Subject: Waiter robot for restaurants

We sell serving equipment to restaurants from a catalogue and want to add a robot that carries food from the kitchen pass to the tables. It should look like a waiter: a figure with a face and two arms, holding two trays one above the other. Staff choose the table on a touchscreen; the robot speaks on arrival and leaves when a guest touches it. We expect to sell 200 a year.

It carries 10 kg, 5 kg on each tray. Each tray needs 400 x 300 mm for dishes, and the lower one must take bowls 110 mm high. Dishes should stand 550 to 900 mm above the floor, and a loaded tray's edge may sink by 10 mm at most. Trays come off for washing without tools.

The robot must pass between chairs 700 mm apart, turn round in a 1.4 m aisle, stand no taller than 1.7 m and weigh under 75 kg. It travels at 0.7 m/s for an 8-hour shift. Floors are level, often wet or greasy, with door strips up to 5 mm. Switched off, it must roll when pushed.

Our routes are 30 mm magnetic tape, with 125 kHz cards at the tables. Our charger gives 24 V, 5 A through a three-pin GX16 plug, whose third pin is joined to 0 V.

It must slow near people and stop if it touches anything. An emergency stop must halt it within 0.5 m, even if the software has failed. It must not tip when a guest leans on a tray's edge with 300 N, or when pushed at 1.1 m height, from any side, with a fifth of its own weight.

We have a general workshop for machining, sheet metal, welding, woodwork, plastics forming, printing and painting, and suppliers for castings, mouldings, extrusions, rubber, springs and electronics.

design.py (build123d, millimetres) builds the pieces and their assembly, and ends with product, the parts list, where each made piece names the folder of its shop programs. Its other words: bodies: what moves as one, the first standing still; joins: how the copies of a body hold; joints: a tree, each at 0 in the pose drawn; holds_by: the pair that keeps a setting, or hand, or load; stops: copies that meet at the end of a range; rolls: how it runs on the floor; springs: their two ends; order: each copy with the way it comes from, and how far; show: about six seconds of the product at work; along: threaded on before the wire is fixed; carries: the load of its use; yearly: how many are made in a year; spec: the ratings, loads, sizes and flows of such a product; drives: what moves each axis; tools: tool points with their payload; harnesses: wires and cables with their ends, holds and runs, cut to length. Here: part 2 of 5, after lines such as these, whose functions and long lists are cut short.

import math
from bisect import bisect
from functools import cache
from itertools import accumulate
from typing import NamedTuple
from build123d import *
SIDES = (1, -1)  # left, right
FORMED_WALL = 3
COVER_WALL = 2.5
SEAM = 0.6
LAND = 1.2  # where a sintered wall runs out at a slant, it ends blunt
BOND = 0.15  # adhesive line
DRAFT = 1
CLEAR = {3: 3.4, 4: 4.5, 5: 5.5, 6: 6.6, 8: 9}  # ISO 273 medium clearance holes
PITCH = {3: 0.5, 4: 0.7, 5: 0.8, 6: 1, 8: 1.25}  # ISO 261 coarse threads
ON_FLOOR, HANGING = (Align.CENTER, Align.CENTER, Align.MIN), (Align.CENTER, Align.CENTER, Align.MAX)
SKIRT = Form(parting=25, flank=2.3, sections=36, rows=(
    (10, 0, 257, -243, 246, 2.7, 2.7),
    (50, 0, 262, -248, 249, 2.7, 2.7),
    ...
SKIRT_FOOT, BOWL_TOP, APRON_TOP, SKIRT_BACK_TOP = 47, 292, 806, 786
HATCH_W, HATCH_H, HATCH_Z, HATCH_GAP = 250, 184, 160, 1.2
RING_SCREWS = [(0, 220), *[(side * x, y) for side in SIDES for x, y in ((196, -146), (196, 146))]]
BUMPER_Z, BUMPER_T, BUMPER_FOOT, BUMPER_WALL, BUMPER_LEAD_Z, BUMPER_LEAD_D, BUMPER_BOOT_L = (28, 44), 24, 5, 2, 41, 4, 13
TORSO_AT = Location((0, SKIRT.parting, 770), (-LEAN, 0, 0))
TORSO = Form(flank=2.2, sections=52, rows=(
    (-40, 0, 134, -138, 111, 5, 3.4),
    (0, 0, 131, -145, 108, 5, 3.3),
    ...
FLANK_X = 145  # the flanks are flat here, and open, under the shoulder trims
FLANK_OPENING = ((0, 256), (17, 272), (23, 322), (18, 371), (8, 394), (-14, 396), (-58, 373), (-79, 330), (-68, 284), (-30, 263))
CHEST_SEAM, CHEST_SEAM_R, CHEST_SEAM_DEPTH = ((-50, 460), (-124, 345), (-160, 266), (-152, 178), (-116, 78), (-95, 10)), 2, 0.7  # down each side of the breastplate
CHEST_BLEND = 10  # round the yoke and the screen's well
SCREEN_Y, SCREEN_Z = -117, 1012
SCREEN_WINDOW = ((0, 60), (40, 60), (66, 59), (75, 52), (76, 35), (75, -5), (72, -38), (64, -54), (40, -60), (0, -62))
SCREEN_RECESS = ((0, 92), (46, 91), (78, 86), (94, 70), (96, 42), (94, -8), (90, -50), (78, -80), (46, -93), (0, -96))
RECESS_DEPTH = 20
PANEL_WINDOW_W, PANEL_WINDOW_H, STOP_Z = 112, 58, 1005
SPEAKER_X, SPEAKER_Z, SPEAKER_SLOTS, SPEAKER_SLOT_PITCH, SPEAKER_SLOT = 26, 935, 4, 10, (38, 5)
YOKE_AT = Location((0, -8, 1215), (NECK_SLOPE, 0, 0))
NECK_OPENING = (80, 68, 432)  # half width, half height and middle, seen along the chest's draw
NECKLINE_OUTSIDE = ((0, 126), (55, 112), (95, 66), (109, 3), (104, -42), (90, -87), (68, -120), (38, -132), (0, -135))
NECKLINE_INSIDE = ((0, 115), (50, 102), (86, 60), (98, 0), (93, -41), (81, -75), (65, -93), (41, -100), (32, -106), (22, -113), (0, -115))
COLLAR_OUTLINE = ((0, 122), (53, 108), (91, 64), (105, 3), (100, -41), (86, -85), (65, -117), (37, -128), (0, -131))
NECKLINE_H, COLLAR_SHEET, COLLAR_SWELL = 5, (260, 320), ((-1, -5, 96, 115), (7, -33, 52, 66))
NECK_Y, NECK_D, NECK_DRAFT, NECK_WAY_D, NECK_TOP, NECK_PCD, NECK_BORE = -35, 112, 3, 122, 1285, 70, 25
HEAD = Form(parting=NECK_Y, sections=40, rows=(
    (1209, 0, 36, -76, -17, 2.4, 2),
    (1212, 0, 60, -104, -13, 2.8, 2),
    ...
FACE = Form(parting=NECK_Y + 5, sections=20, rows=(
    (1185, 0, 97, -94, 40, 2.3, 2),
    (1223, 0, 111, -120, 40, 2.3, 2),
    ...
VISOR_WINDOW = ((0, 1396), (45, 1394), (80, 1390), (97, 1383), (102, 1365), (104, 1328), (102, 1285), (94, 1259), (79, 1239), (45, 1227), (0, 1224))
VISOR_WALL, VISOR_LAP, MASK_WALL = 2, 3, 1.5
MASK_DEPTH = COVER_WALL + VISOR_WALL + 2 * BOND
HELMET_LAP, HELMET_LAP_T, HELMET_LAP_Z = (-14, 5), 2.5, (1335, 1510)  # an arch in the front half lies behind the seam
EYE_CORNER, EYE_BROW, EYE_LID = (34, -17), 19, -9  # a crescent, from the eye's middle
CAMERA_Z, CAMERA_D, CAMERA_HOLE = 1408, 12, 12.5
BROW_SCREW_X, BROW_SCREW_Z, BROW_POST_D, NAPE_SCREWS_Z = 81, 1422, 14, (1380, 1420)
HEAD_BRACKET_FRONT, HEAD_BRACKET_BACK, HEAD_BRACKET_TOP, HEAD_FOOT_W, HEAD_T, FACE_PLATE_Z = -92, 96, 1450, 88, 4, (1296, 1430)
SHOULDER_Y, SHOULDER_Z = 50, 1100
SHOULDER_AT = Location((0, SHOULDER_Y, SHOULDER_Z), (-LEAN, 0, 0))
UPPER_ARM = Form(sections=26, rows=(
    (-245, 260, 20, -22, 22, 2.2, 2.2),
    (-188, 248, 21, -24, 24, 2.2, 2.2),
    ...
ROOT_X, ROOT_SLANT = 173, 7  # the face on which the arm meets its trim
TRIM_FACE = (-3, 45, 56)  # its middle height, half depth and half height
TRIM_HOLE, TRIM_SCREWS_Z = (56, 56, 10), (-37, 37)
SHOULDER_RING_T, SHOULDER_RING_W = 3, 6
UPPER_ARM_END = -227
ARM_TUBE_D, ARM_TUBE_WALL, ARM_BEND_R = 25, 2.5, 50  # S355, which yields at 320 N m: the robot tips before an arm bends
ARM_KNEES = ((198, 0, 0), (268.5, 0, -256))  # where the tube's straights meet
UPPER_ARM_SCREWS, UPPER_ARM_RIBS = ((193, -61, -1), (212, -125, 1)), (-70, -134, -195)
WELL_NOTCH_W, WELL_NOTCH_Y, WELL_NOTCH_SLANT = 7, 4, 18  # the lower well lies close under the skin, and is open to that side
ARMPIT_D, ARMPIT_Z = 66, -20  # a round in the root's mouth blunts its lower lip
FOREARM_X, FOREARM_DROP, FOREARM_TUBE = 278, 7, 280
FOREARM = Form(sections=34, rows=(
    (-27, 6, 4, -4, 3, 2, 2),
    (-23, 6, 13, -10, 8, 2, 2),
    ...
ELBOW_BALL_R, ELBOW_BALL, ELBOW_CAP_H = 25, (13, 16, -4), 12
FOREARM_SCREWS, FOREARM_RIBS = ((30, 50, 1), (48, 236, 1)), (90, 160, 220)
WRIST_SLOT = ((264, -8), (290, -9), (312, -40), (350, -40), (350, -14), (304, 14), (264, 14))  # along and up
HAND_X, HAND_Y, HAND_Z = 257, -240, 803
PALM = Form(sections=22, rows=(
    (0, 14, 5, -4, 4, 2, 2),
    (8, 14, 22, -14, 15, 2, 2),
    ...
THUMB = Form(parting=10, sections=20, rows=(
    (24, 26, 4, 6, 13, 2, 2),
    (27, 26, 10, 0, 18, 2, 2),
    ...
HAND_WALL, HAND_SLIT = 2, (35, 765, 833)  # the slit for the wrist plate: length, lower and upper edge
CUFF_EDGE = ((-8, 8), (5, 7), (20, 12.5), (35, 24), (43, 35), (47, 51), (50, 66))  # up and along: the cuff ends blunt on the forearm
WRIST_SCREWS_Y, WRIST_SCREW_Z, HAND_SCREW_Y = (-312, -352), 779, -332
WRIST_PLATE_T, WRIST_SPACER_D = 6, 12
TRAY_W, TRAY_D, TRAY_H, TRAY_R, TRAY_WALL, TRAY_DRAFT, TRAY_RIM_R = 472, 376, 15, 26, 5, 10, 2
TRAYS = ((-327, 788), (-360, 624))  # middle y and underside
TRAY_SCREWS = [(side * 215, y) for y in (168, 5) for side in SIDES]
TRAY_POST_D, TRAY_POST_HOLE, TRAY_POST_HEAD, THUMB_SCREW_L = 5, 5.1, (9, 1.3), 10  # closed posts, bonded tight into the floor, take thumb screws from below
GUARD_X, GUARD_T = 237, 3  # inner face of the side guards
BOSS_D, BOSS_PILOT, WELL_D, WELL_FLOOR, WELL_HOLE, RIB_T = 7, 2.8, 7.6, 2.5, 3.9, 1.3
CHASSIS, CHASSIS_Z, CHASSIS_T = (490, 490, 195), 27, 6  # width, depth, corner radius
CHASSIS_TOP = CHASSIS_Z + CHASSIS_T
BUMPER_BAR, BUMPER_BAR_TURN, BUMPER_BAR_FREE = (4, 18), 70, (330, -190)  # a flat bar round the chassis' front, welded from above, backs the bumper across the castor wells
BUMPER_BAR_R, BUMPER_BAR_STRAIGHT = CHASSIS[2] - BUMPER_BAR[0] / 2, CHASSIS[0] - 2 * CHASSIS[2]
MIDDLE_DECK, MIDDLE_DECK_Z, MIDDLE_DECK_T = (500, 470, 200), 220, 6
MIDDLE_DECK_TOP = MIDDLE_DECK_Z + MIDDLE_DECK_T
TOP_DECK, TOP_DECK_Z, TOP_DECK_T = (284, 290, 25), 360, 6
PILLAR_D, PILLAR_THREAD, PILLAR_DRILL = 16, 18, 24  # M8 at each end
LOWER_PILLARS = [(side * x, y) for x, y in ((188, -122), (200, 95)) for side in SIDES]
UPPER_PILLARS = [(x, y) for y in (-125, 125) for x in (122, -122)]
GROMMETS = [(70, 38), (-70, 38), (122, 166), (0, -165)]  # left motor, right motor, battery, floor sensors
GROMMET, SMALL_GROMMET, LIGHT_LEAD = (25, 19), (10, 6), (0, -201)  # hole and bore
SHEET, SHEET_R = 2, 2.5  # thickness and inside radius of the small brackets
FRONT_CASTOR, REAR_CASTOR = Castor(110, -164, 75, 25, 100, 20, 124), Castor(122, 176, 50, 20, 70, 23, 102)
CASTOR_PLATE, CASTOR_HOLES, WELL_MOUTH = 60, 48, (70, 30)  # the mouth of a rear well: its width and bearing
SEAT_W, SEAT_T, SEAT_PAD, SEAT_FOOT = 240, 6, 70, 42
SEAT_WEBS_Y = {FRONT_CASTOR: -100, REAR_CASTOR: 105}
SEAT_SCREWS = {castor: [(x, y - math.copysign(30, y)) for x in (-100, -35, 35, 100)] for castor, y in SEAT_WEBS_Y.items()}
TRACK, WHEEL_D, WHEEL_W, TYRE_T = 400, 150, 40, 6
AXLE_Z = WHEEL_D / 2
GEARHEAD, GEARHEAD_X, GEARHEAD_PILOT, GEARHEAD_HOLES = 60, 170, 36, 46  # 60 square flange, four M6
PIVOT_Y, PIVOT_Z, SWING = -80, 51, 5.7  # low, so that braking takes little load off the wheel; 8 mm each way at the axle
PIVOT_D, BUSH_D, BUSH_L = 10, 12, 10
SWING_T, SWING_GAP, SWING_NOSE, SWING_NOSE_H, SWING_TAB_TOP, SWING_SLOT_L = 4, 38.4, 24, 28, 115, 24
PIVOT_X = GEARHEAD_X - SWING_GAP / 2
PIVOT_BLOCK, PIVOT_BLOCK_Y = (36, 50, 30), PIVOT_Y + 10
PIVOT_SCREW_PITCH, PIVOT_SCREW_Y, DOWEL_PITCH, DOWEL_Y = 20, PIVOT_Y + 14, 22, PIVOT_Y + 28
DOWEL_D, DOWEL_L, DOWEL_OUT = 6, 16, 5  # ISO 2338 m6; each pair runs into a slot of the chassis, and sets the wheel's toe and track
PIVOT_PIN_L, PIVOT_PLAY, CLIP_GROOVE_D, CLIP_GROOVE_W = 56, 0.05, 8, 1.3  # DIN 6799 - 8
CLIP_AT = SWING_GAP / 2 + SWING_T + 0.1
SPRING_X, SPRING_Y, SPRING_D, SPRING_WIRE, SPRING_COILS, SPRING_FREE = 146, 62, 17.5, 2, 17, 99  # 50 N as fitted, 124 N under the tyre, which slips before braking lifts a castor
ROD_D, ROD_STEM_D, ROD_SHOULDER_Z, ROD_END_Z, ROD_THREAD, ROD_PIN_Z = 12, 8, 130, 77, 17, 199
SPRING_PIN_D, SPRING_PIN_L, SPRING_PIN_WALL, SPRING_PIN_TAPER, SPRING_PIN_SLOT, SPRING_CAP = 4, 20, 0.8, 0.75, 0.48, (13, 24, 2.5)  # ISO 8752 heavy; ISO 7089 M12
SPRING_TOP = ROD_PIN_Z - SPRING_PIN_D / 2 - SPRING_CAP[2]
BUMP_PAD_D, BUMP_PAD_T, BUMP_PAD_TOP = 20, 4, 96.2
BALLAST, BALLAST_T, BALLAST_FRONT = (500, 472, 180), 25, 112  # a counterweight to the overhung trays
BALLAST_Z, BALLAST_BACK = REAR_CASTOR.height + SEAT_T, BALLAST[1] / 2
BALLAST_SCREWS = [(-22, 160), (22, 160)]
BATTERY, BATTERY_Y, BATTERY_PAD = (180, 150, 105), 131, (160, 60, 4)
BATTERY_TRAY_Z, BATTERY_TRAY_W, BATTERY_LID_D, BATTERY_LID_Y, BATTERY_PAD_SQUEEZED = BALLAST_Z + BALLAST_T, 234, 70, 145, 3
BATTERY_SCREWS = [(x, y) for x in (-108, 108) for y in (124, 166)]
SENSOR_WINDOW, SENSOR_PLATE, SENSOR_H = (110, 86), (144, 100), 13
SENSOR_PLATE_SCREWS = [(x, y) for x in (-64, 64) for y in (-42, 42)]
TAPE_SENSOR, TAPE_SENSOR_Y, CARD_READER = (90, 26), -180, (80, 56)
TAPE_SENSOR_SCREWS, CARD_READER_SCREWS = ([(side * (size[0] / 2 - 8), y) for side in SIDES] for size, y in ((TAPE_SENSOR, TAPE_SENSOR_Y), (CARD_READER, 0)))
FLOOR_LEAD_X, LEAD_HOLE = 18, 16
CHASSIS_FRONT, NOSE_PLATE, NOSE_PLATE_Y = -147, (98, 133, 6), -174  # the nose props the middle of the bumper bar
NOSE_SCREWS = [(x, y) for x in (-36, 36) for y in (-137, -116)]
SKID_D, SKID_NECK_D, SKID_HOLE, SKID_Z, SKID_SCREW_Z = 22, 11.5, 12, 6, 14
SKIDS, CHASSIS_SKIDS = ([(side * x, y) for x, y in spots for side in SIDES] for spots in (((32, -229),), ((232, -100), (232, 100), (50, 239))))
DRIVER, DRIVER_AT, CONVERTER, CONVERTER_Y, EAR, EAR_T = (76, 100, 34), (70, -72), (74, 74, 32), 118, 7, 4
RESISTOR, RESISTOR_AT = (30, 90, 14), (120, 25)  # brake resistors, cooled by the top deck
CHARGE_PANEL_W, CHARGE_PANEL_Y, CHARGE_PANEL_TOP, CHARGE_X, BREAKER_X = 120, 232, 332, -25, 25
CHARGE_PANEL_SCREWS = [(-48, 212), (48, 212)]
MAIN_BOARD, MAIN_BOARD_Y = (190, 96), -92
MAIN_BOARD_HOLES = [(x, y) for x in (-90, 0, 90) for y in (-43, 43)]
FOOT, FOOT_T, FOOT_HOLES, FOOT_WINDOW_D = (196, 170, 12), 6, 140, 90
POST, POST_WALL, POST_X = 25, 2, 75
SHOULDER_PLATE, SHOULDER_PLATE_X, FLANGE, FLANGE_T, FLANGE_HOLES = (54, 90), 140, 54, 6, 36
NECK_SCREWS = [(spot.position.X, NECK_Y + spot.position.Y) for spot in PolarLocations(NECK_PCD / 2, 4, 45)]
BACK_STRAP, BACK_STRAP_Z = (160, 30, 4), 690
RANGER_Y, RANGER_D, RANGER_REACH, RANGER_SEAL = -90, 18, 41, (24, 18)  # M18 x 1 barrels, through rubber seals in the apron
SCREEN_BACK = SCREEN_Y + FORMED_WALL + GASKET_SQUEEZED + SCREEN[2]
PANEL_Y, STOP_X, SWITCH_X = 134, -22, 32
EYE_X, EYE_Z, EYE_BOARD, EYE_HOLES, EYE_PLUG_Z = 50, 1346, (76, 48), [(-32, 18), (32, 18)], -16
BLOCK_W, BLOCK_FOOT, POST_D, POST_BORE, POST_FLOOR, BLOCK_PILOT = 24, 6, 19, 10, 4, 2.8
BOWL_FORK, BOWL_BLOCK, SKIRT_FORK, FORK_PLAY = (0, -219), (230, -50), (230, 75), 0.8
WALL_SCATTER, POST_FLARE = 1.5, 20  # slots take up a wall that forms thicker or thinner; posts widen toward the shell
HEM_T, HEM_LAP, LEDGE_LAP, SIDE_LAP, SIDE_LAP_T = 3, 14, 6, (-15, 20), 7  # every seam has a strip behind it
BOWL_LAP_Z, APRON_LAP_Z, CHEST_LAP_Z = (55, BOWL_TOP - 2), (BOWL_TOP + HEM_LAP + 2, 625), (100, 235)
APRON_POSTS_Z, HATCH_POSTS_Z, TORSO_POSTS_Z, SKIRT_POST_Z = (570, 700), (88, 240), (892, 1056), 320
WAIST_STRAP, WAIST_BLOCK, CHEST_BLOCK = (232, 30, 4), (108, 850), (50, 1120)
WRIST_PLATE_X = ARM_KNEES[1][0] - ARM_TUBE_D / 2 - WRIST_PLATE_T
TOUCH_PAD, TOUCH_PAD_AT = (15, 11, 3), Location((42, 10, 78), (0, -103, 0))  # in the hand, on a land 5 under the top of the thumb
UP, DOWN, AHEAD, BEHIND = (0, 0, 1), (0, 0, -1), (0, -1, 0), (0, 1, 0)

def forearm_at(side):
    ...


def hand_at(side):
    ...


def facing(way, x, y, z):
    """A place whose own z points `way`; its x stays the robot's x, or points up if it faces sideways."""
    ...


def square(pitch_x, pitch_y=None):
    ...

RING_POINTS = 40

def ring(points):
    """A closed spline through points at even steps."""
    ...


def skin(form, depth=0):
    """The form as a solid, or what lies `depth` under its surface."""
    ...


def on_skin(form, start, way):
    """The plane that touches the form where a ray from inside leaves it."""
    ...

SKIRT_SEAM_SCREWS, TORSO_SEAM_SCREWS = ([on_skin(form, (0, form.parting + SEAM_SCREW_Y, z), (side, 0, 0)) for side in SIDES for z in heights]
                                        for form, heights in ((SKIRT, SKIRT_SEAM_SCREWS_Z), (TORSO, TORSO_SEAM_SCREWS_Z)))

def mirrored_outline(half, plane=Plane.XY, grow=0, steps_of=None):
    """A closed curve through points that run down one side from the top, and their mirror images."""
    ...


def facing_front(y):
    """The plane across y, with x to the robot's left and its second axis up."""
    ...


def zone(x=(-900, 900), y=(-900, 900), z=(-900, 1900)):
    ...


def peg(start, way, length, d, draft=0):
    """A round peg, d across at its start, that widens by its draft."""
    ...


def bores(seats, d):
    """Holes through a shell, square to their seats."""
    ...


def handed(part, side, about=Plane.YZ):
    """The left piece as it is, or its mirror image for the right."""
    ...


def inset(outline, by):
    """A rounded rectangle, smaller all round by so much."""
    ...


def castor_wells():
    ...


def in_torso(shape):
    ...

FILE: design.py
def screen_recess(wall=0):
    """The bevelled well round the screen, or the bulge that it makes inside."""
    floor = mirrored_outline(SCREEN_WINDOW, Plane((0, SCREEN_Y, SCREEN_Z), (1, 0, 0), (0, -1, 0)))
    mouth = mirrored_outline(SCREEN_RECESS, Plane((0, SCREEN_Y - RECESS_DEPTH, SCREEN_Z), (1, 0, 0), (0, -1, 0)), steps_of=SCREEN_WINDOW)
    bevel = Solid.make_loft([floor, mouth], ruled=True).faces().filter_by(GeomType.PLANE, reverse=True)[0]
    deep, proud = [], []
    for k in range(72):
        foot, lip = (bevel.position_at(k / 72, v) + bevel.normal_at(k / 72, v) * wall for v in (0, 1))
        at = lambda y: foot + (lip - foot) * ((y - foot.Y) / (lip.Y - foot.Y))
        deep.append(at(SCREEN_Y + wall))
        proud.append(at(SCREEN_Y - RECESS_DEPTH - 3))
    return in_torso(Solid.make_loft([ring(deep), ring(proud)], ruled=True))


@cache
def chest_body(wall=0):
    with BuildPart() as body:
        add(skin(TORSO, wall))
        add(in_torso(zone(z=(-wall, 200)).moved(YOKE_AT)), mode=Mode.SUBTRACT)
        add(screen_recess(wall), mode=Mode.SUBTRACT)
    return body.part


def blended(chest, walls):
    """Rounds the edge of the yoke and the lip of the screen's well, on the faces that lie so deep under the skin."""
    yoke, lip = (in_torso(Vertex(point)) for point in (YOKE_AT.position + (FLANK_X, 0, 0), (FLANK_X, SCREEN_Y - 4 * RECESS_DEPTH, SCREEN_Z)))
    with BuildPart() as body:
        add(chest)
        for wall, *edges in zip(walls, chest.edges().sort_by_distance(yoke), chest.edges().sort_by_distance(lip)):
            fillet([body.edges().sort_by_distance(edge @ 0.5)[0] for edge in edges], CHEST_BLEND - wall)
    return body.part


def torso_height(y, z):
    """Where a point of the robot lies along the torso's leaning axis."""
    return (TORSO_AT.inverse() * Pos(0, y, z)).position.Z


def chest_openings():
    window = [(x, torso_height(SCREEN_Y, SCREEN_Z + z)) for x, z in SCREEN_WINDOW]
    with BuildSketch() as openings:
        add(Face(mirrored_outline(window, grow=-1.5)))
        with Locations((0, NECK_OPENING[2])):
            SlotOverall(2 * NECK_OPENING[0], 2 * NECK_OPENING[1])
    return openings.sketch


def torso_back_openings():
    height = lambda z: torso_height(PANEL_Y + 15, z)
    with BuildSketch() as openings:
        with Locations((0, height(STOP_Z))):
            SlotOverall(PANEL_WINDOW_W, PANEL_WINDOW_H)
        with Locations((0, height(SPEAKER_Z))), GridLocations(2 * SPEAKER_X, SPEAKER_SLOT_PITCH, 2, SPEAKER_SLOTS):
            SlotOverall(*SPEAKER_SLOT)
        with Locations(*[(0, height(z)) for z in TORSO_POSTS_Z]):
            Circle(POST_BORE / 2 + 1)
    return openings.sketch


def flank_opening():
    with BuildSketch(Plane.YZ) as opening:
        with BuildLine():
            Spline(*FLANK_OPENING, periodic=True)
        make_face()
    return opening.sketch


def chest_seam(side):
    """The line that the middle of the groove's round follows."""
    profile = Edge.make_spline([Vector(0, y, z) for y, z in CHEST_SEAM])
    return Edge.make_spline([on_skin(TORSO, profile @ (k / 16), (side, 0, 0)).offset(CHEST_SEAM_R - CHEST_SEAM_DEPTH).origin for k in range(17)])


def chest_groove(side):
    path = chest_seam(side)
    sections = [Plane(path @ (k / 48), (path % (k / 48)).cross(Vector(side, 0, 0)).cross(path % (k / 48)), path % (k / 48)) for k in range(49)]
    return Solid.make_loft([Wire.make_circle(CHEST_SEAM_R, section) for section in sections])


def torso_panel(way, wall, openings, cuts):
    with BuildPart() as panel:
        add(wall)
        add(zone((-FLANK_X, FLANK_X), (way * SEAM / 2, way * 400), (0, 600)), mode=Mode.INTERSECT)
        add(cuts, mode=Mode.SUBTRACT)
        extrude(flank_opening(), amount=FLANK_X + 1, both=True, mode=Mode.SUBTRACT)
        extrude(Plane.XZ * openings, amount=400, dir=(0, way, 0), mode=Mode.SUBTRACT)
    return panel.part


def make_chest():
    return torso_panel(-1, blended(chest_body().cut(chest_body(FORMED_WALL)), (0, FORMED_WALL)), chest_openings(), [chest_groove(side) for side in SIDES])


def make_torso_back():
    return torso_panel(1, skin(TORSO).cut(skin(TORSO, FORMED_WALL)), torso_back_openings(), bores(TORSO_SEAM_SCREWS, CLEAR[4]))


def tray_dish(wall=0, over=0):
    margin = (TRAY_H - wall) * math.tan(math.radians(TRAY_DRAFT)) + wall / math.cos(math.radians(TRAY_DRAFT))
    with BuildPart() as dish:
        with BuildSketch(Plane.XY.offset(wall)):
            add(inset((TRAY_W, TRAY_D, TRAY_R), margin))
        extrude(amount=TRAY_H - wall + over, taper=-TRAY_DRAFT)
        fillet(dish.edges().group_by(Axis.Z)[0], TRAY_WALL + 2 - wall)
    return dish.part


def make_tray():
    with BuildPart() as tray:
        add(tray_dish())
        add(tray_dish(TRAY_WALL, 2), mode=Mode.SUBTRACT)
        fillet(tray.edges().group_by(Axis.Z)[-1], TRAY_RIM_R)
        with Locations(*TRAY_SCREWS):
            Hole(TRAY_POST_HOLE / 2)
    return tray.part


# ---------------------------------------------------------------- covers of head, neck and arms


def screw_boss(at, way, length):
    """A boss that starts at `at` and runs into the wall, and its cored pilot hole."""
    return peg(at, way, length, BOSS_D, DRAFT / 2), peg(at, way, length, BOSS_PILOT, -DRAFT / 2)


def screw_well(at, way, length):
    """A sunk seat for a screw's head: its wall, and the well with its hole."""
    seat = Vector(at) + Vector(way) * WELL_FLOOR
    well = peg(seat, way, length, WELL_D, DRAFT / 2).fuse(peg(Vector(at) - Vector(way), way, WELL_FLOOR + 2, WELL_HOLE))
    return peg(at, way, length, WELL_D + 3.4, DRAFT / 2), well


@cache
def helmet_body(way, depth=0):
    """The head from which the back half is cut, or, with its face, the front half."""
    with BuildPart() as body:
        add(skin(HEAD, depth))
        if way < 0:
            add(skin(FACE, depth), mode=Mode.INTERSECT)
    return body.part


def helmet_half(way, openings):
    with BuildPart() as shell:
        add(helmet_body(way))
        add(zone(y=(NECK_Y + way * SEAM / 2, way * 400)), mode=Mode.INTERSECT)
        add(helmet_body(way, COVER_WALL), mode=Mode.SUBTRACT)
        add([peg((0, NECK_Y, NECK_TOP), DOWN, 110, NECK_WAY_D), *openings], mode=Mode.SUBTRACT)
    return shell.part


def visor_window():
    return Face(mirrored_outline(VISOR_WINDOW))


def make_helmet_front():
    return helmet_half(-1, [Solid.extrude(facing_front(NECK_Y - 20) * visor_window(), (0, -130, 0)), peg((0, -130, CAMERA_Z), AHEAD, 40, CAMERA_HOLE)])


def make_helmet_back():
    return helmet_half(1, [peg((0, HEAD_BRACKET_BACK, z), BEHIND, 50, POST_BORE) for z in NAPE_SCREWS_Z])


def collar_body(wall=0):
    """The collar's plate, its swell and the neck as a solid mound; with a wall, the room under them."""
    with BuildPart() as body:
        for height, along, half_width, half_length in COLLAR_SWELL:
            with BuildSketch(Plane(YOKE_AT).offset(height - wall)):
                with Locations((0, along)):
                    Ellipse(half_width, half_length)
        loft()
        with BuildSketch(Plane(YOKE_AT).offset(COVER_WALL - wall)):
            Rectangle(*COLLAR_SHEET)
        extrude(amount=220, dir=DOWN)
        add(peg((0, NECK_Y, NECK_TOP - wall), DOWN, 140, NECK_D - 2 * wall, NECK_DRAFT))
        fillet(body.edges().filter_by(GeomType.CIRCLE).sort_by(Axis.Z)[-1], 4 - wall)
        neck = body.faces().filter_by(GeomType.CONE)[0]
        fillet(neck.edges().filter_by(lambda edge: edge.geom_type not in (GeomType.CIRCLE, GeomType.LINE)), COVER_WALL + wall)
    return body.part


def collar_outline():
    """As seen from above."""
    return Face(mirrored_outline([(x, (YOKE_AT * Pos(x, along)).position.Y) for x, along in COLLAR_OUTLINE], steps_of=COLLAR_OUTLINE))


def make_neck_collar():
    with BuildPart() as collar:
        extrude(Pos(0, 0, SHOULDER_Z) * collar_outline(), amount=200, dir=UP)
        add(collar_body(), mode=Mode.INTERSECT)
        add(collar_body(COVER_WALL), mode=Mode.SUBTRACT)
        extrude(Plane.XY.offset(NECK_TOP) * holes((NECK_BORE, [(0, NECK_Y)]), (CLEAR[5], NECK_SCREWS)), amount=-COVER_WALL, mode=Mode.SUBTRACT)
    return collar.part


def neckline_opening():
    return Solid.make_loft([mirrored_outline(NECKLINE_INSIDE, Plane.XY.offset(z), grow) for z, grow in ((1, -0.3), (NECKLINE_H + 1, 0.3))], ruled=True)


def neckline_rebate():
    """Room for the collar's edge."""
    return Solid.extrude(Face(mirrored_outline(COLLAR_OUTLINE, Plane((0, 0.8, -1)), grow=1.1)), (0, 0, COVER_WALL + BOND + 1))


def make_neckline_trim():
    with BuildPart() as trim:
        add(Solid.make_loft([mirrored_outline(NECKLINE_OUTSIDE, Plane.XY.offset(z), grow) for z, grow in ((0, 0.3), (NECKLINE_H, -1))], ruled=True))
        add([neckline_rebate(), neckline_opening()], mode=Mode.SUBTRACT)
    return trim.part


ROOT_PLANE = Plane((ROOT_X, 0, 0), (0, 1, 0), Vector(1, 0, 0).rotate(Axis.Y, ROOT_SLANT))
TRIM_PLANE = ROOT_PLANE.offset(-SHOULDER_RING_T)


@cache
def shoulder_trim_body(wall=0):
    """From the opening in the flank out to the ring at the arm's root."""
    middle, half_depth, half_height = TRIM_FACE
    to_torso, foot_x = TORSO_AT.inverse() * SHOULDER_AT, FLANK_X + SEAM
    opening = section(skin(TORSO), Plane.YZ.offset(FLANK_X - 0.3), mode=Mode.PRIVATE).face().outer_wire().moved(to_torso.inverse())
    edge = [opening @ (k / 400) for k in range(400)]
    feet, crowns = [], []
    for k in range(RING_POINTS):
        turn = 2 * math.pi * k / RING_POINTS
        way = Vector(0, math.cos(turn), math.sin(turn))
        spoke = max((Vector(0, p.Y, p.Z - middle) for p in edge), key=lambda v: v.normalized().dot(way))
        feet.append(Vector(foot_x - wall / 2, 0, middle) + spoke - way * wall)
        crowns.append(TRIM_PLANE.from_local_coords(((half_depth - wall / 2) * way.Y, middle + (half_height - wall / 2) * way.Z, -wall)))
    lip = [] if wall else [ring([foot + (LAND, 0, 0) for foot in feet])]
    return Solid.make_loft([ring(feet), *lip, ring(crowns)], ruled=True)


def shoulder_trim_wells():
    return zip(*[screw_well((SHOULDER_PLATE_X, 0, z), (1, 0, 0), 50) for z in TRIM_SCREWS_Z])


def shoulder_trim_window():
    with BuildPart() as window:
        with BuildSketch(Plane.YZ.offset(ROOT_X - 12)):
            RectangleRounded(*TRIM_HOLE)
        extrude(amount=24, taper=-DRAFT)
    return window.part


@cache
def make_shoulder_trim_left():
    walls, wells = shoulder_trim_wells()
    with BuildPart() as trim:
        add(walls)
        split(bisect_by=TRIM_PLANE.offset(-1), keep=Keep.BOTTOM)
        add(shoulder_trim_body().cut(shoulder_trim_body(COVER_WALL)))
        add([*wells, shoulder_trim_window()], mode=Mode.SUBTRACT)
    return trim.part


def make_shoulder_trim_right():
    return handed(make_shoulder_trim_left(), -1)


def make_shoulder_ring():
    _, half_depth, half_height = TRIM_FACE
    with BuildPart() as band:
        with BuildSketch():
            Ellipse(half_depth, half_height)
            Ellipse(half_depth - SHOULDER_RING_W, half_height - SHOULDER_RING_W, mode=Mode.SUBTRACT)
        extrude(amount=SHOULDER_RING_T)
    return band.part


def cross_rib(z, way):
    """A drafted rib across a limb, from its parting into one half."""
    with BuildPart() as rib:
        with BuildSketch(Plane.YZ):
            root = RIB_T / 2 + 50 * math.tan(math.radians(0.6))
            Polygon((0, z - RIB_T / 2), (way * 50, z - root), (way * 50, z + root), (0, z + RIB_T / 2), align=None)
        extrude(amount=400, both=True)
    return rib.part


def limb_screws(spots, way):
    """What a limb's screws add inside one half, and what is cored from outside. A spot is (x, z, the half that takes the head)."""
    sunk = [screw_well((x, 0, z), (0, way, 0), 50) for x, z, half in spots if half == way]
    bosses = [screw_boss((x, 0, z), (0, way, 0), 50) for x, z, half in spots if half != way]
    return [wall for wall, _ in sunk] + [boss.cut(pilot) for boss, pilot in bosses], [well for _, well in sunk]


def upper_arm_span(way, seam=SEAM / 6):
    """One side of the parting, between the root and the elbow, with draft at both ends."""
    lean = Vector(0, way * math.tan(math.radians(DRAFT)), 0)
    with BuildPart() as span:
        add(zone((100, 400), (way * seam, way * 100), (-300, 100)))
        split(bisect_by=Plane(ROOT_PLANE.offset(SEAM / 2).origin, z_dir=ROOT_PLANE.z_dir - lean))
        split(bisect_by=Plane((0, 0, UPPER_ARM_END), z_dir=Vector(0, 0, 1) - lean))
    return span.part


def well_notch():
    x, z, _ = UPPER_ARM_SCREWS[1]
    with BuildPart() as notch:
        with Locations(Location((x, WELL_NOTCH_Y, z), (0, -WELL_NOTCH_SLANT, 0))):
            Box(WELL_D, 50, WELL_NOTCH_W, align=(Align.MAX, Align.MIN, Align.CENTER))
    return notch.part


@cache
def upper_arm_half(way):
    knee, elbow = map(Vector, ARM_KNEES)
    saddle = peg(knee, elbow - knee, 300, ARM_TUBE_D)
    ribs = [cross_rib(z, way).cut(saddle) for z in UPPER_ARM_RIBS]
    bosses, wells = limb_screws(UPPER_ARM_SCREWS, way)
    with BuildPart() as half:
        add(skin(UPPER_ARM))
        add(upper_arm_span(way), mode=Mode.INTERSECT)
        add(skin(UPPER_ARM, COVER_WALL).cut(*ribs, *bosses), mode=Mode.SUBTRACT)
        add(wells, mode=Mode.SUBTRACT)
        if way > 0:
            add(well_notch(), mode=Mode.SUBTRACT)
        with BuildSketch(ROOT_PLANE), Locations((0, ARMPIT_Z)):
            Circle(ARMPIT_D / 2)
        extrude(amount=2 * COVER_WALL, mode=Mode.SUBTRACT)
    return half.part


def make_upper_arm_front_left():
    return upper_arm_half(-1)


def make_upper_arm_front_right():
    return handed(upper_arm_half(-1), -1)


def make_upper_arm_back_left():
    return upper_arm_half(1)


def make_upper_arm_back_right():
    return handed(upper_arm_half(1), -1)


def elbow_ball(way, depth=0):
    """Half a ball on the inner side and a shallow cap on the outer, with a flat for the upper arm."""
    (x, y, z), r, lean = ELBOW_BALL, ELBOW_BALL_R - depth, math.tan(math.radians(DRAFT))
    cap_r = ((ELBOW_BALL_R + y * lean) ** 2 + ELBOW_CAP_H**2) / (2 * ELBOW_CAP_H)
    seat = Plane(forearm_at(1).inverse() * SHOULDER_AT * Pos(FOREARM_X, 0, UPPER_ARM_END - SEAM - depth))
    with BuildPart() as ball:
        if way > 0:
            with BuildSketch(Plane.XY.offset(z)):
                with BuildLine():
                    Polyline((x - 2, y + r), (x, y + r), (x, -2), (x - r - (y + 2) * lean, -2), (x - r, y))
                    TangentArc((x - r, y), (x - 2, y + r), tangent=(lean, 1))
                make_face()
            revolve(axis=Axis((x, 0, z), BEHIND))
        else:
            with Locations((x, cap_r - ELBOW_CAP_H, z)):
                Sphere(cap_r - depth)
            split(bisect_by=facing_front(2))
        split(bisect_by=Plane(seat.origin, z_dir=-seat.z_dir - Vector(0, way * lean, 0)))
    return ball.part


@cache
def forearm_body(way, depth=0):
    return skin(FOREARM, depth).fuse(elbow_ball(way, depth))


def tube_saddle(plane, length, play=0):
    """The arm tube's section, opened out toward the parting of the forearm."""
    r, flare = ARM_TUBE_D / 2 + play, ARM_TUBE_D * 2 * math.tan(math.radians(DRAFT))
    with BuildPart() as saddle:
        with BuildSketch(plane):
            Circle(r)
            Polygon((-r - flare, -2 * ARM_TUBE_D), (r + flare, -2 * ARM_TUBE_D), (r, 0), (-r, 0), align=None)
        extrude(amount=length)
    return saddle.part


def elbow_notch():
    """Where the tube comes down through the flat of the ball."""
    knee, elbow = ((forearm_at(1).inverse() * SHOULDER_AT * Pos(point)).position for point in ARM_KNEES)
    return tube_saddle(Plane(elbow, Vector(BEHIND).cross(knee - elbow), knee - elbow).offset(22), 16, 2)


def wrist_slot():
    with BuildPart() as slot:
        with BuildSketch(Plane((0, -1, 0), UP, BEHIND)):
            Polygon(*WRIST_SLOT, align=None)
        extrude(amount=40, taper=DRAFT)
    return slot.part


@cache
def forearm_half(way):
    tube = Plane((0, FOREARM_X - ARM_KNEES[1][0], 0))
    saddle = tube_saddle(tube, FOREARM_TUBE) if way > 0 else peg(tube.origin, UP, FOREARM_TUBE, ARM_TUBE_D)
    ribs = [cross_rib(z, way).cut(saddle) for z in FOREARM_RIBS]
    bosses, wells = limb_screws(FOREARM_SCREWS, way)
    with BuildPart() as half:
        add(forearm_body(way))
        add(zone(y=(SEAM / 2, 100) if way > 0 else (-100, 0)), mode=Mode.INTERSECT)
        add(forearm_body(way, COVER_WALL).cut(*ribs, *bosses), mode=Mode.SUBTRACT)
        if way > 0:
            add([*wells, elbow_notch(), wrist_slot()], mode=Mode.SUBTRACT)
    return half.part


def make_forearm_outer_left():
    return forearm_half(-1)


def make_forearm_outer_right():
    return handed(forearm_half(-1), -1, Plane.XZ)


def make_forearm_inner_left():
    return forearm_half(1)


def make_forearm_inner_right():
    return handed(forearm_half(1), -1, Plane.XZ)


@cache
def make_hand_left():
    """A mitten: the palm lies on the side guard, the thumb on the tray's rim."""
    into_hand = hand_at(1).inverse()
    palm_x, rim = GUARD_X + GUARD_T + SEAM, TRAYS[0][1] + TRAY_H + SEAM
    plate_x = WRIST_PLATE_X
    with BuildPart() as room:
        add(skin(PALM, HAND_WALL))
        add(skin(THUMB, HAND_WALL))
        add(zone(x=(0, palm_x + HAND_WALL), z=(0, rim + HAND_WALL)).moved(into_hand), mode=Mode.SUBTRACT)
        add(peg((plate_x, HAND_SCREW_Y, WRIST_SCREW_Z), (-1, 0, 0), 20, 13).moved(into_hand), mode=Mode.SUBTRACT)
        with Locations(TOUCH_PAD_AT):
            Box(TOUCH_PAD[0] + 4, 60, 10, align=HANGING, mode=Mode.SUBTRACT)
    with BuildPart() as hand:
        add(skin(PALM))
        add(skin(THUMB))
        add(zone(x=(0, palm_x), z=(0, rim)).moved(into_hand), mode=Mode.SUBTRACT)
        add(room.part, mode=Mode.SUBTRACT)
        add(skin(FOREARM, -SEAM).moved(into_hand * forearm_at(1)), mode=Mode.SUBTRACT)
        ways = [peg((plate_x, y, WRIST_SCREW_Z), (-1, 0, 0), 20, WRIST_SPACER_D + 0.6) for y in WRIST_SCREWS_Y]
        ways += [peg((x, HAND_SCREW_Y, WRIST_SCREW_Z), (-1, 0, 0), 20, d) for x, d in ((plate_x + 1, CLEAR[4]), (plate_x - 3, 8.5))]
        slit = zone((plate_x - 0.3, plate_x + WRIST_PLATE_T + 3.5), (HAND_Y, HAND_Y - HAND_SLIT[0]), HAND_SLIT[1:])
        add([way.moved(into_hand) for way in (*ways, slit)], mode=Mode.SUBTRACT)
        with BuildSketch(Plane.XZ):
            with BuildLine():
                Spline(*CUFF_EDGE)
                Polyline(CUFF_EDGE[-1], (CUFF_EDGE[-1][0], 0), (CUFF_EDGE[0][0], 0), CUFF_EDGE[0])
            make_face()
        extrude(amount=-30, mode=Mode.SUBTRACT)
    return hand.part


def make_hand_right():
    return handed(make_hand_left(), -1, Plane.XZ)


def visor_outline():
    return Face(mirrored_outline(VISOR_WINDOW, grow=VISOR_LAP))


def face_layer(depth, wall):
    with BuildPart() as layer:
        extrude(facing_front(NECK_Y - 10) * visor_outline(), amount=130, dir=(0, -1, 0))
        add(skin(FACE, depth), mode=Mode.INTERSECT)
        add(skin(FACE, depth + wall), mode=Mode.SUBTRACT)
    return layer.part


def make_visor():
    return face_layer(COVER_WALL + BOND, VISOR_WALL)


def eye_openings():
    x, z = EYE_CORNER
    with BuildSketch(*[Pos(side * EYE_X, EYE_Z) for side in SIDES]) as eyes:
        with BuildLine():
            ThreePointArc((-x, z), (0, EYE_LID), (x, z))
            ThreePointArc((x, z), (0, EYE_BROW), (-x, z))
        make_face()
        fillet(eyes.vertices(), 3)
    return eyes.sketch


def make_eye_mask():
    """A black lining behind the visor, which lets only the eyes shine through."""
    with BuildPart() as mask:
        add(face_layer(MASK_DEPTH, MASK_WALL))
        extrude(facing_front(NECK_Y) * eye_openings(), amount=130, dir=AHEAD, mode=Mode.SUBTRACT)
    return mask.part


# ---------------------------------------------------------------- blocks and strips bonded into the formed shells


def skirt_lining():
    """The room inside the lower body, less the adhesive line."""
    return skin(SKIRT, FORMED_WALL + BOND)


def torso_lining():
    return skin(TORSO, FORMED_WALL + BOND).moved(TORSO_AT)


def head_lining(way=1):
    return helmet_body(way, COVER_WALL + BOND)


def lap_strip(form, room, thickness, screws=(), wall=FORMED_WALL):
    """A strip bonded behind one shell's edge; the next shell lies on its other half."""
    with BuildPart() as strip:
        add(room)
        add(skin(form, wall + BOND), mode=Mode.INTERSECT)
        add([skin(form, wall + BOND + thickness), *bores(screws, BLOCK_PILOT)], mode=Mode.SUBTRACT)
    return strip.part


def side_lap(form, heights, screws):
    return lap_strip(form, zone((0, 400), [form.parting + y for y in SIDE_LAP], heights), SIDE_LAP_T, screws)


@cache
def make_bowl_lap_left():
    return side_lap(SKIRT, BOWL_LAP_Z, SKIRT_SEAM_SCREWS)


def make_bowl_lap_right():
    return handed(make_bowl_lap_left(), -1)


@cache
def make_apron_lap_left():
    return side_lap(SKIRT, APRON_LAP_Z, SKIRT_SEAM_SCREWS)

def make_apron_lap_right():
    return handed(make_apron_lap_left(), -1)


@cache
def make_chest_lap_left():
    return side_lap(TORSO, CHEST_LAP_Z, TORSO_SEAM_SCREWS)


def make_chest_lap_right():
    return handed(make_chest_lap_left(), -1)


def make_helmet_lap():
    return lap_strip(HEAD, zone(y=[NECK_Y + y for y in HELMET_LAP], z=HELMET_LAP_Z), HELMET_LAP_T, wall=COVER_WALL)


@cache
def make_hem_strip_left():
    """It stands up from the bowl behind the apron's hem, backs it against knees, and keeps spills out."""
    return lap_strip(SKIRT, zone((SEAM, 400), (-400, SKIRT.parting + SIDE_LAP[0] - SEAM), (BOWL_TOP - HEM_LAP, BOWL_TOP + HEM_LAP)), HEM_T)


def make_hem_strip_right():
    return handed(make_hem_strip_left(), -1)


@cache
def make_hatch_ledge_left():
    return lap_strip(SKIRT, zone((HATCH_W / 2 - LEDGE_LAP, HATCH_W / 2 + HEM_LAP), (0, 400), (HATCH_Z - HATCH_H / 2, HATCH_Z + HATCH_H / 2)), HEM_T)


def make_hatch_ledge_right():
    return handed(make_hatch_ledge_left(), -1)


@cache
def deck_block(at, turn, fork=False):
    """A pad against the shell, with a foot that is screwed to the middle deck or a fork that slides over its edge."""
    seat, slot = Plane(Location((*at, MIDDLE_DECK_TOP), (0, 0, turn))), MIDDLE_DECK_T + FORK_PLAY
    jaws = [(0, BLOCK_FOOT), (0, 2), (6, 0), (20, 0), (20, -slot), (6, -slot), (0, -slot - 2), (0, -slot - BLOCK_FOOT), (60, -slot - BLOCK_FOOT)]
    foot = [(-10, BLOCK_FOOT), (-10, 0), (60, 0)]
    with BuildPart() as block:
        with BuildSketch(Plane(seat.origin, seat.x_dir, -seat.y_dir)):
            Polygon(*(jaws if fork else foot), (60, 30), (20, 30), (20, BLOCK_FOOT + 8), (12, BLOCK_FOOT), align=None)
        extrude(amount=BLOCK_W / 2, both=True)
        if not fork:
            with BuildSketch(seat):
                SlotCenterToCenter(2 * WALL_SCATTER, CLEAR[5])
            extrude(amount=BLOCK_FOOT, mode=Mode.SUBTRACT)
        add(skirt_lining(), mode=Mode.INTERSECT)
    return block.part


def make_bowl_block_front():
    return deck_block(BOWL_FORK, -90, fork=True)


def make_bowl_block_left():
    return deck_block(BOWL_BLOCK, 0)


def make_bowl_block_right():
    return handed(make_bowl_block_left(), -1)


def make_skirt_block_left():
    return deck_block(SKIRT_FORK, 0, fork=True)


def make_skirt_block_right():
    return handed(make_skirt_block_left(), -1)


def shell_post(y, z, way, lining, flare=0):
    """A hollow post from a bracket to the shell; its screw goes in through a hole in the shell."""
    seat = Plane((0, y, z), z_dir=way)
    with BuildPart() as post:
        add(peg(seat.origin, way, 120, POST_D, flare))
        with Locations(seat):
            Hole(CLEAR[4] / 2)
        with BuildSketch(seat.offset(POST_FLOOR)):
            Circle(POST_BORE / 2)
        extrude(amount=120, mode=Mode.SUBTRACT)
        add(lining(), mode=Mode.INTERSECT)
    return post.part


def make_skirt_post():
    return shell_post(SHOULDER_Y + POST / 2 + BACK_STRAP[2], BACK_STRAP_Z, BEHIND, skirt_lining)


def make_skirt_post_lower():
    return shell_post(CHARGE_PANEL_Y, SKIRT_POST_Z, BEHIND, skirt_lining)


def make_apron_post_lower():
    return shell_post(RANGER_Y, APRON_POSTS_Z[0], AHEAD, skirt_lining, POST_FLARE)


def make_apron_post_upper():
    return shell_post(RANGER_Y, APRON_POSTS_Z[1], AHEAD, skirt_lining, POST_FLARE)


def make_hatch_post_lower():
    return shell_post(BALLAST_BACK, HATCH_POSTS_Z[0], BEHIND, skirt_lining)


def make_hatch_post_upper():
    return shell_post(CHARGE_PANEL_Y, HATCH_POSTS_Z[1], BEHIND, skirt_lining)


def make_back_post_lower():
    return shell_post(PANEL_Y, TORSO_POSTS_Z[0], BEHIND, torso_lining, POST_FLARE)


def make_back_post_upper():
    return shell_post(PANEL_Y, TORSO_POSTS_Z[1], BEHIND, torso_lining, POST_FLARE)


def make_nape_post_lower():
    return shell_post(HEAD_BRACKET_BACK, NAPE_SCREWS_Z[0], BEHIND, head_lining)


def make_nape_post_upper():
    return shell_post(HEAD_BRACKET_BACK, NAPE_SCREWS_Z[1], BEHIND, head_lining)


@cache
def make_brow_post_left():
    with BuildPart() as post:
        with BuildSketch(facing(AHEAD, BROW_SCREW_X, HEAD_BRACKET_FRONT, BROW_SCREW_Z)):
            Circle(BROW_POST_D / 2)
            Circle(BLOCK_PILOT / 2, mode=Mode.SUBTRACT)
        extrude(amount=60)
        add(head_lining(-1), mode=Mode.INTERSECT)
    return post.part


def make_brow_post_right():
    return handed(make_brow_post_left(), -1)


@cache
def make_waist_block_left():
    x, z = WAIST_BLOCK
    with BuildPart() as block:
        with BuildSketch(facing_front(SHOULDER_Y - POST / 2 - WAIST_STRAP[2])):
            with Locations((x - 7, z)):
                Rectangle(40, BLOCK_W, align=(Align.MIN, Align.CENTER))
            with Locations((x, z)):
                Circle(BLOCK_PILOT / 2, mode=Mode.SUBTRACT)
        extrude(amount=20)
        add(torso_lining(), mode=Mode.INTERSECT)
    return block.part


def make_waist_block_right():
    return handed(make_waist_block_left(), -1)


@cache
def make_chest_block_left():
    with BuildPart() as block:
        with BuildSketch(facing_front(SCREEN_BACK)):
            with Locations(CHEST_BLOCK):
                RectangleRounded(BLOCK_W, 16, 4)
                Circle(BLOCK_PILOT / 2, mode=Mode.SUBTRACT)
        extrude(amount=50)
        add(torso_lining(), mode=Mode.INTERSECT)
    return block.part


def make_chest_block_right():
    return handed(make_chest_block_left(), -1)


# ---------------------------------------------------------------- chassis and drives


def holes(*patterns):
    """A sketch of round holes, from pairs of diameter and places."""
    with BuildSketch() as sketch:
        for d, places in patterns:
            with Locations(*places):
                Circle(d / 2)
    return sketch.sketch


def bent(points, thickness=SHEET, radius=SHEET_R):
    """The section of a bent sheet: one face runs through the points, and the metal lies to its left."""
    points = [Vector(p) for p in points]
    ways = [(b - a).normalized() for a, b in zip(points, points[1:])]
    lefts = [Vector(), *[Vector(-way.Y, way.X) * thickness for way in ways], Vector()]
    others = [p + before + after for p, before, after in zip(points, lefts, lefts[1:])]
    with BuildSketch() as profile:
        Polygon(*points, *reversed(others), align=None)
        for k in range(1, len(ways)):
            inside, outside = (others[k], points[k]) if ways[k - 1].cross(ways[k]).Z > 0 else (points[k], others[k])
            fillet(profile.vertices().sort_by_distance(inside)[0], radius)
            fillet(profile.vertices().sort_by_distance(outside)[0], radius + thickness)
    return profile.sketch


def tapped_hole(d, thread, drill):
    """A blind tapped hole down from z = 0, with the drill's point."""
    core = round(d - PITCH[d] + 0.01, 1) / 2
    with BuildPart() as hole:
        with BuildSketch(Plane.XZ):
            Polygon((0, 0), (d / 2, 0), (d / 2, -thread), (core, -thread), (core, core / math.tan(math.radians(59)) - drill), (0, -drill), align=None)
        revolve(axis=Axis.Z)
    return hole.part


PIVOT_SCREWS = [(side * PIVOT_X + way * PIVOT_SCREW_PITCH / 2, PIVOT_SCREW_Y) for side in SIDES for way in SIDES]


def bumper_bar_outline():
    half, (thickness, _) = BUMPER_BAR_STRAIGHT / 2, BUMPER_BAR
    end = Vector(half, -half) + Vector(AHEAD).rotate(Axis.Z, BUMPER_BAR_TURN) * CHASSIS[0]
    with BuildSketch() as outline:
        RectangleRounded(*CHASSIS)
        add(inset(CHASSIS, thickness), mode=Mode.SUBTRACT)
        Polygon((half, -half), (-half, -half), (-end.X, end.Y), (0, -CHASSIS[1]), end, align=None, mode=Mode.INTERSECT)
    return outline.sketch


def make_bumper_bar():
    with BuildPart() as bar:
        extrude(bumper_bar_outline(), amount=BUMPER_BAR[1])
        extrude(Plane.XZ * holes((BUMPER_LEAD_D, [(0, BUMPER_LEAD_Z - CHASSIS_Z)])), amount=CHASSIS[1], mode=Mode.SUBTRACT)
    return bar.part


def make_chassis():
    with BuildPart() as plate:
        with BuildSketch() as outline:
            RectangleRounded(*CHASSIS)
            for width, y in ((2 * FRONT_CASTOR.x, CHASSIS_FRONT), BUMPER_BAR_FREE):
                with Locations((0, y)):
                    Rectangle(width, CHASSIS[1], align=(Align.CENTER, Align.MAX), mode=Mode.SUBTRACT)
            for side in SIDES:  # the rear wells open to the edge
                with Locations(Location((side * REAR_CASTOR.x, REAR_CASTOR.y), -side * WELL_MOUTH[1])):
                    Rectangle(WELL_MOUTH[0], REAR_CASTOR.well_d, align=(Align.CENTER, Align.MIN), mode=Mode.SUBTRACT)
            add(castor_wells(), mode=Mode.SUBTRACT)
            fillet(outline.vertices(Select.LAST), 4)
            add(bumper_bar_outline(), mode=Mode.SUBTRACT)
            with GridLocations(TRACK + WHEEL_W, 0, 2, 1):  # open to the edge, so that wheel or drive slides out sideways
                RectangleRounded(2 * WHEEL_W + 10, WHEEL_D, 6, mode=Mode.SUBTRACT)
            for side in SIDES:  # slots for the dowels, with a flared mouth
                mouth = (side * (TRACK - WHEEL_W - 10) / 2, DOWEL_Y)
                SlotCenterPoint(mouth, (side * (PIVOT_X - DOWEL_PITCH / 2), DOWEL_Y), DOWEL_D + 0.15, mode=Mode.SUBTRACT)
                with Locations(mouth):
                    RegularPolygon(DOWEL_D, 4, mode=Mode.SUBTRACT)
            RectangleRounded(*SENSOR_WINDOW, 4, mode=Mode.SUBTRACT)
            add(holes((CLEAR[8], LOWER_PILLARS), (CLEAR[6], PIVOT_SCREWS), *[(6, places) for places in (NOSE_SCREWS, *SEAT_SCREWS.values())],
                      (5, RING_SCREWS), (4, SENSOR_PLATE_SCREWS + CHASSIS_SKIDS)), mode=Mode.SUBTRACT)
        extrude(amount=CHASSIS_T)
    return plate.part


def make_nose_plate():
    with BuildPart() as plate:
        with BuildSketch():
            with Locations((0, NOSE_PLATE_Y)):
                RectangleRounded(*NOSE_PLATE[:2], 6)
            add(holes((CLEAR[6], NOSE_SCREWS), (CLEAR[4], TAPE_SENSOR_SCREWS), (4, SKIDS), (LEAD_HOLE, [(FLOOR_LEAD_X, TAPE_SENSOR_Y)]), (SMALL_GROMMET[0], [LIGHT_LEAD])), mode=Mode.SUBTRACT)
        extrude(amount=NOSE_PLATE[2])
    return plate.part


def skid_under(plate_z):
    """A foot just clear of the floor; its neck passes through the ring and bears on the plate above."""
    with BuildPart() as skid:
        Cylinder(SKID_D / 2, CHASSIS_Z - FORMED_WALL - SKID_Z, align=ON_FLOOR)
        fillet(skid.edges().sort_by(Axis.Z)[0], 5)
        Cylinder(SKID_NECK_D / 2, plate_z - SKID_Z, align=ON_FLOOR)
        chamfer(skid.edges().sort_by(Axis.Z)[-1], 0.5)
        with Locations(Rot(180, 0, 0)):
            CounterBoreHole(CLEAR[4] / 2, 4, SKID_SCREW_Z - SKID_Z)
    return skid.part


def make_skid():
    return skid_under(CHASSIS_TOP)


def make_chassis_skid():
    return skid_under(CHASSIS_Z)


DRIVER_SCREWS = [(side * DRIVER_AT[0] + x, DRIVER_AT[1] + y) for side in SIDES for x, y in square(DRIVER[0] - 14, DRIVER[1] + 2 * EAR)]
CONVERTER_SCREWS = [(side * (CONVERTER[0] / 2 + EAR), CONVERTER_Y) for side in SIDES]
SHELL_BLOCK_SCREWS = [(side * BOWL_BLOCK[0], BOWL_BLOCK[1]) for side in SIDES]


def make_middle_deck():
    with BuildPart() as plate:
        with BuildSketch():
            RectangleRounded(*MIDDLE_DECK)
            with GridLocations(TRACK - 20, 0, 2, 1):  # air from the wheel openings rises here
                RectangleRounded(50, 130, 15, mode=Mode.SUBTRACT)
            add(holes((CLEAR[8], LOWER_PILLARS + UPPER_PILLARS), (CLEAR[6], [(side * SPRING_X, SPRING_Y) for side in SIDES]), (GROMMET[0], GROMMETS),
                      (5, SHELL_BLOCK_SCREWS), (4, DRIVER_SCREWS + CONVERTER_SCREWS + CHARGE_PANEL_SCREWS)), mode=Mode.SUBTRACT)
        extrude(amount=MIDDLE_DECK_T)
    return plate.part


FOOT_SCREWS = [(x, SHOULDER_Y + y) for x, y in square(FOOT_HOLES)]
RESISTOR_SCREWS = [(x, RESISTOR_AT[1] + y) for x, y in square(2 * RESISTOR_AT[0], RESISTOR[1] + 2 * EAR)]


def make_top_deck():
    with BuildPart() as plate:
        with BuildSketch():
            RectangleRounded(*TOP_DECK)
            with Locations((0, MAIN_BOARD_Y)), GridLocations(90, 0, 2, 1):  # air for the main board
                RectangleRounded(66, 60, 12, mode=Mode.SUBTRACT)
            add(holes((CLEAR[8], UPPER_PILLARS + FOOT_SCREWS), (FOOT_WINDOW_D, [(0, SHOULDER_Y)]), (4, RESISTOR_SCREWS),
                      (3, [(x, MAIN_BOARD_Y + y) for x, y in MAIN_BOARD_HOLES])), mode=Mode.SUBTRACT)
        extrude(amount=TOP_DECK_T)
    return plate.part


def pillar(length):
    with BuildPart() as bar:
        Cylinder(PILLAR_D / 2, length, align=ON_FLOOR)
        chamfer(bar.edges().filter_by(GeomType.CIRCLE), 0.5)
        with Locations(Pos(0, 0, length), Rot(180, 0, 0)):
            add(tapped_hole(8, PILLAR_THREAD, PILLAR_DRILL), mode=Mode.SUBTRACT)
    return bar.part


def make_lower_pillar():
    return pillar(MIDDLE_DECK_Z - CHASSIS_TOP)


def make_upper_pillar():
    return pillar(TOP_DECK_Z - MIDDLE_DECK_TOP)


def castor_holes(castor):
    return [(side * castor.x + x, castor.y + y) for side in SIDES for x, y in square(CASTOR_HOLES)]


def castor_seat(castor, radius):
    """A Z whose top spreads into a pad over a pair of castors."""
    rise, web, way = castor.height - CHASSIS_TOP, abs(SEAT_WEBS_Y[castor]), math.copysign(1, castor.y)
    with BuildPart() as seat:
        with BuildSketch(Plane((0, 0, 0), (0, way, 0), (way, 0, 0))):
            add(bent([(web - SEAT_FOOT, 0), (web, 0), (web, rise), (abs(castor.y), rise)], SEAT_T, radius))
        extrude(amount=SEAT_W / 2, both=True)
        with BuildSketch(Plane.XY.offset(rise)):
            with Locations((0, castor.y)):
                RectangleRounded(2 * castor.x + SEAT_PAD, SEAT_PAD, 10)
        extrude(amount=SEAT_T)
        middle = (GROMMET[0], GROMMETS[3:]) if castor == FRONT_CASTOR else (CLEAR[8], BALLAST_SCREWS)
        extrude(holes((CLEAR[6], SEAT_SCREWS[castor]), (6, castor_holes(castor)), middle), amount=castor.height, mode=Mode.SUBTRACT)
    return seat.part


def make_front_castor_seat():
    return castor_seat(FRONT_CASTOR, 1.5 * SEAT_T)


def make_castor_seat():
    return castor_seat(REAR_CASTOR, SEAT_T)


def make_ballast():
    with BuildPart() as block:
        with BuildSketch() as outline:
            RectangleRounded(*BALLAST)
            split(bisect_by=facing_front(BALLAST_FRONT), keep=Keep.BOTTOM)
            fillet(outline.vertices().group_by(Axis.Y)[0], 8)
            add(holes((8, BALLAST_SCREWS), (5, BATTERY_SCREWS), (CLEAR[8], castor_holes(REAR_CASTOR))), mode=Mode.SUBTRACT)
        extrude(amount=BALLAST_T)
        with Locations(facing(BEHIND, 0, BALLAST_BACK, HATCH_POSTS_Z[0] - BALLAST_Z)):
            add(tapped_hole(4, 10, 14), mode=Mode.SUBTRACT)
    return block.part


def make_battery_tray():
    front, back = (BATTERY_Y + way * (BATTERY[1] / 2 + SHEET + 0.5) for way in (-1, 1))
    with BuildPart() as tray:
        with BuildSketch(Plane.YZ):
            add(bent([(front, 35), (front, 0), (back, 0), (back, 13)]))
        extrude(amount=BATTERY_TRAY_W / 2, both=True)
        extrude(holes((CLEAR[5], BATTERY_SCREWS)), amount=SHEET, mode=Mode.SUBTRACT)
    return tray.part


def make_battery_lid():
    half, height, foot = BATTERY[0] / 2 + 0.5, BATTERY[2] + BATTERY_PAD_SQUEEZED, BATTERY_TRAY_W / 2
    with BuildPart() as lid:
        with BuildSketch(facing_front(BATTERY_LID_Y)):
            add(bent([(-foot, 0), (-half, 0), (-half, height), (half, height), (half, 0), (foot, 0)]))
        extrude(amount=BATTERY_LID_D / 2, both=True)
        extrude(holes((CLEAR[5], BATTERY_SCREWS)), amount=SHEET, mode=Mode.SUBTRACT)
    return lid.part


def make_battery_pad():
    with BuildPart() as pad:
        with BuildSketch():
            RectangleRounded(*BATTERY_PAD[:2], 5)
        extrude(amount=BATTERY_PAD[2])
    return pad.part


def make_sensor_plate():
    with BuildPart() as plate:
        with BuildSketch():
            RectangleRounded(*SENSOR_PLATE, 6)
            add(holes((CLEAR[4], SENSOR_PLATE_SCREWS + CARD_READER_SCREWS), (LEAD_HOLE, [(-FLOOR_LEAD_X, 0)])), mode=Mode.SUBTRACT)
        extrude(amount=SHEET)
    return plate.part


def make_pivot_block():
    with BuildPart() as block:
        with Locations((0, PIVOT_BLOCK_Y)):
            Box(*PIVOT_BLOCK, align=ON_FLOOR)
        with Locations(facing((1, 0, 0), 0, PIVOT_Y, PIVOT_Z - CHASSIS_TOP)):
            Hole(BUSH_D / 2)  # H7 for the bushes
        chamfer(block.edges().filter_by(GeomType.CIRCLE), 0.5)
        with Locations(facing(DOWN, 0, PIVOT_SCREW_Y, 0)), GridLocations(PIVOT_SCREW_PITCH, 0, 2, 1):
            add(tapped_hole(6, 16, 21), mode=Mode.SUBTRACT)
        with Locations((0, DOWEL_Y)), GridLocations(DOWEL_PITCH, 0, 2, 1):
            Hole(DOWEL_D / 2)  # H7
    return block.part


@cache
def make_swing_bracket_left():
    """About the gearhead's face and the axle: a cheek, a return round the pivot block, and the spring's seat."""
    nose, tab_top, pivot, half = PIVOT_Y - SWING_NOSE, SWING_TAB_TOP - AXLE_Z, PIVOT_Z - AXLE_Z, SWING_NOSE_H / 2
    with BuildPart() as bracket:
        with BuildSketch(Plane.XY.offset(pivot)):
            add(bent([(-SWING_GAP - SWING_T, PIVOT_Y + 14), (-SWING_GAP - SWING_T, nose), (SWING_T, nose), (SWING_T, PIVOT_Y + 20)], SWING_T, SWING_T))
        extrude(amount=half, both=True)
        with BuildSketch(Plane.YZ):
            Polygon((PIVOT_Y + 20, pivot - half), (30, -30), (SPRING_Y + 20, 5), (SPRING_Y + 20, 31), (-32, 31), (PIVOT_Y + 20, pivot + half), align=None)
        extrude(amount=SWING_T)
        with BuildSketch(facing_front(SPRING_Y)):
            add(bent([(SWING_T, 20), (SWING_T, tab_top), (SPRING_X - GEARHEAD_X - 16, tab_top)], SWING_T, SWING_T))
        extrude(amount=20, both=True)
        with BuildSketch(Plane.XY.offset(tab_top)):
            with Locations((SPRING_X - GEARHEAD_X, SPRING_Y)):
                SlotOverall(SWING_SLOT_L, ROD_STEM_D + 0.8, rotation=90)
        extrude(amount=-SWING_T, mode=Mode.SUBTRACT)
        with BuildSketch(Plane.YZ):
            add(holes((GEARHEAD_PILOT + 0.4, [(0, 0)]), (CLEAR[6], square(GEARHEAD_HOLES)), (PIVOT_D, [(PIVOT_Y, pivot)])))
        extrude(amount=60, both=True, mode=Mode.SUBTRACT)
    return bracket.part


def make_swing_bracket_right():
    return handed(make_swing_bracket_left(), -1)


def make_pivot_pin():
    with BuildPart() as pin:
        Cylinder((PIVOT_D - PIVOT_PLAY) / 2, PIVOT_PIN_L)
        chamfer(pin.edges().filter_by(GeomType.CIRCLE), 0.8)
        with BuildSketch(Plane.XY.offset(CLIP_AT), Plane.XY.offset(-CLIP_AT - CLIP_GROOVE_W)):
            Circle(PIVOT_D)
            Circle(CLIP_GROOVE_D / 2, mode=Mode.SUBTRACT)
        extrude(amount=CLIP_GROOVE_W, mode=Mode.SUBTRACT)
    return pin.part


def make_guide_rod():
    """It hangs from the middle deck, and keeps the spring captive under a pinned cap; its shoulder ends the wheel's rise."""
    length, stem = MIDDLE_DECK_Z - ROD_END_Z, ROD_SHOULDER_Z - ROD_END_Z
    with BuildPart() as rod:
        Cylinder(ROD_STEM_D / 2, stem, align=ON_FLOOR)
        chamfer(rod.edges().sort_by(Axis.Z)[0], 1)
        with Locations((0, 0, length)):
            Cylinder(ROD_D / 2, length - stem, align=HANGING)
        chamfer(rod.edges().sort_by(Axis.Z)[-1], 0.5)
        with Locations((0, 0, length)):
            add(tapped_hole(6, 12, 17), mode=Mode.SUBTRACT)
        with Locations(facing((1, 0, 0), 0, 0, ROD_PIN_Z - ROD_END_Z)):
            Hole(SPRING_PIN_D / 2)
    return rod.part


def make_spring():
    with BuildPart() as coil:
        with BuildSketch():
            Circle(SPRING_D / 2)
            Circle(SPRING_D / 2 - SPRING_WIRE, mode=Mode.SUBTRACT)
        extrude(amount=SPRING_TOP - SWING_TAB_TOP)
    return coil.part


def make_bump_pad():
    with BuildPart() as pad:
        Cylinder(BUMP_PAD_D / 2, BUMP_PAD_T, align=ON_FLOOR)
        Hole(ROD_STEM_D / 2 - 0.1)
    return pad.part
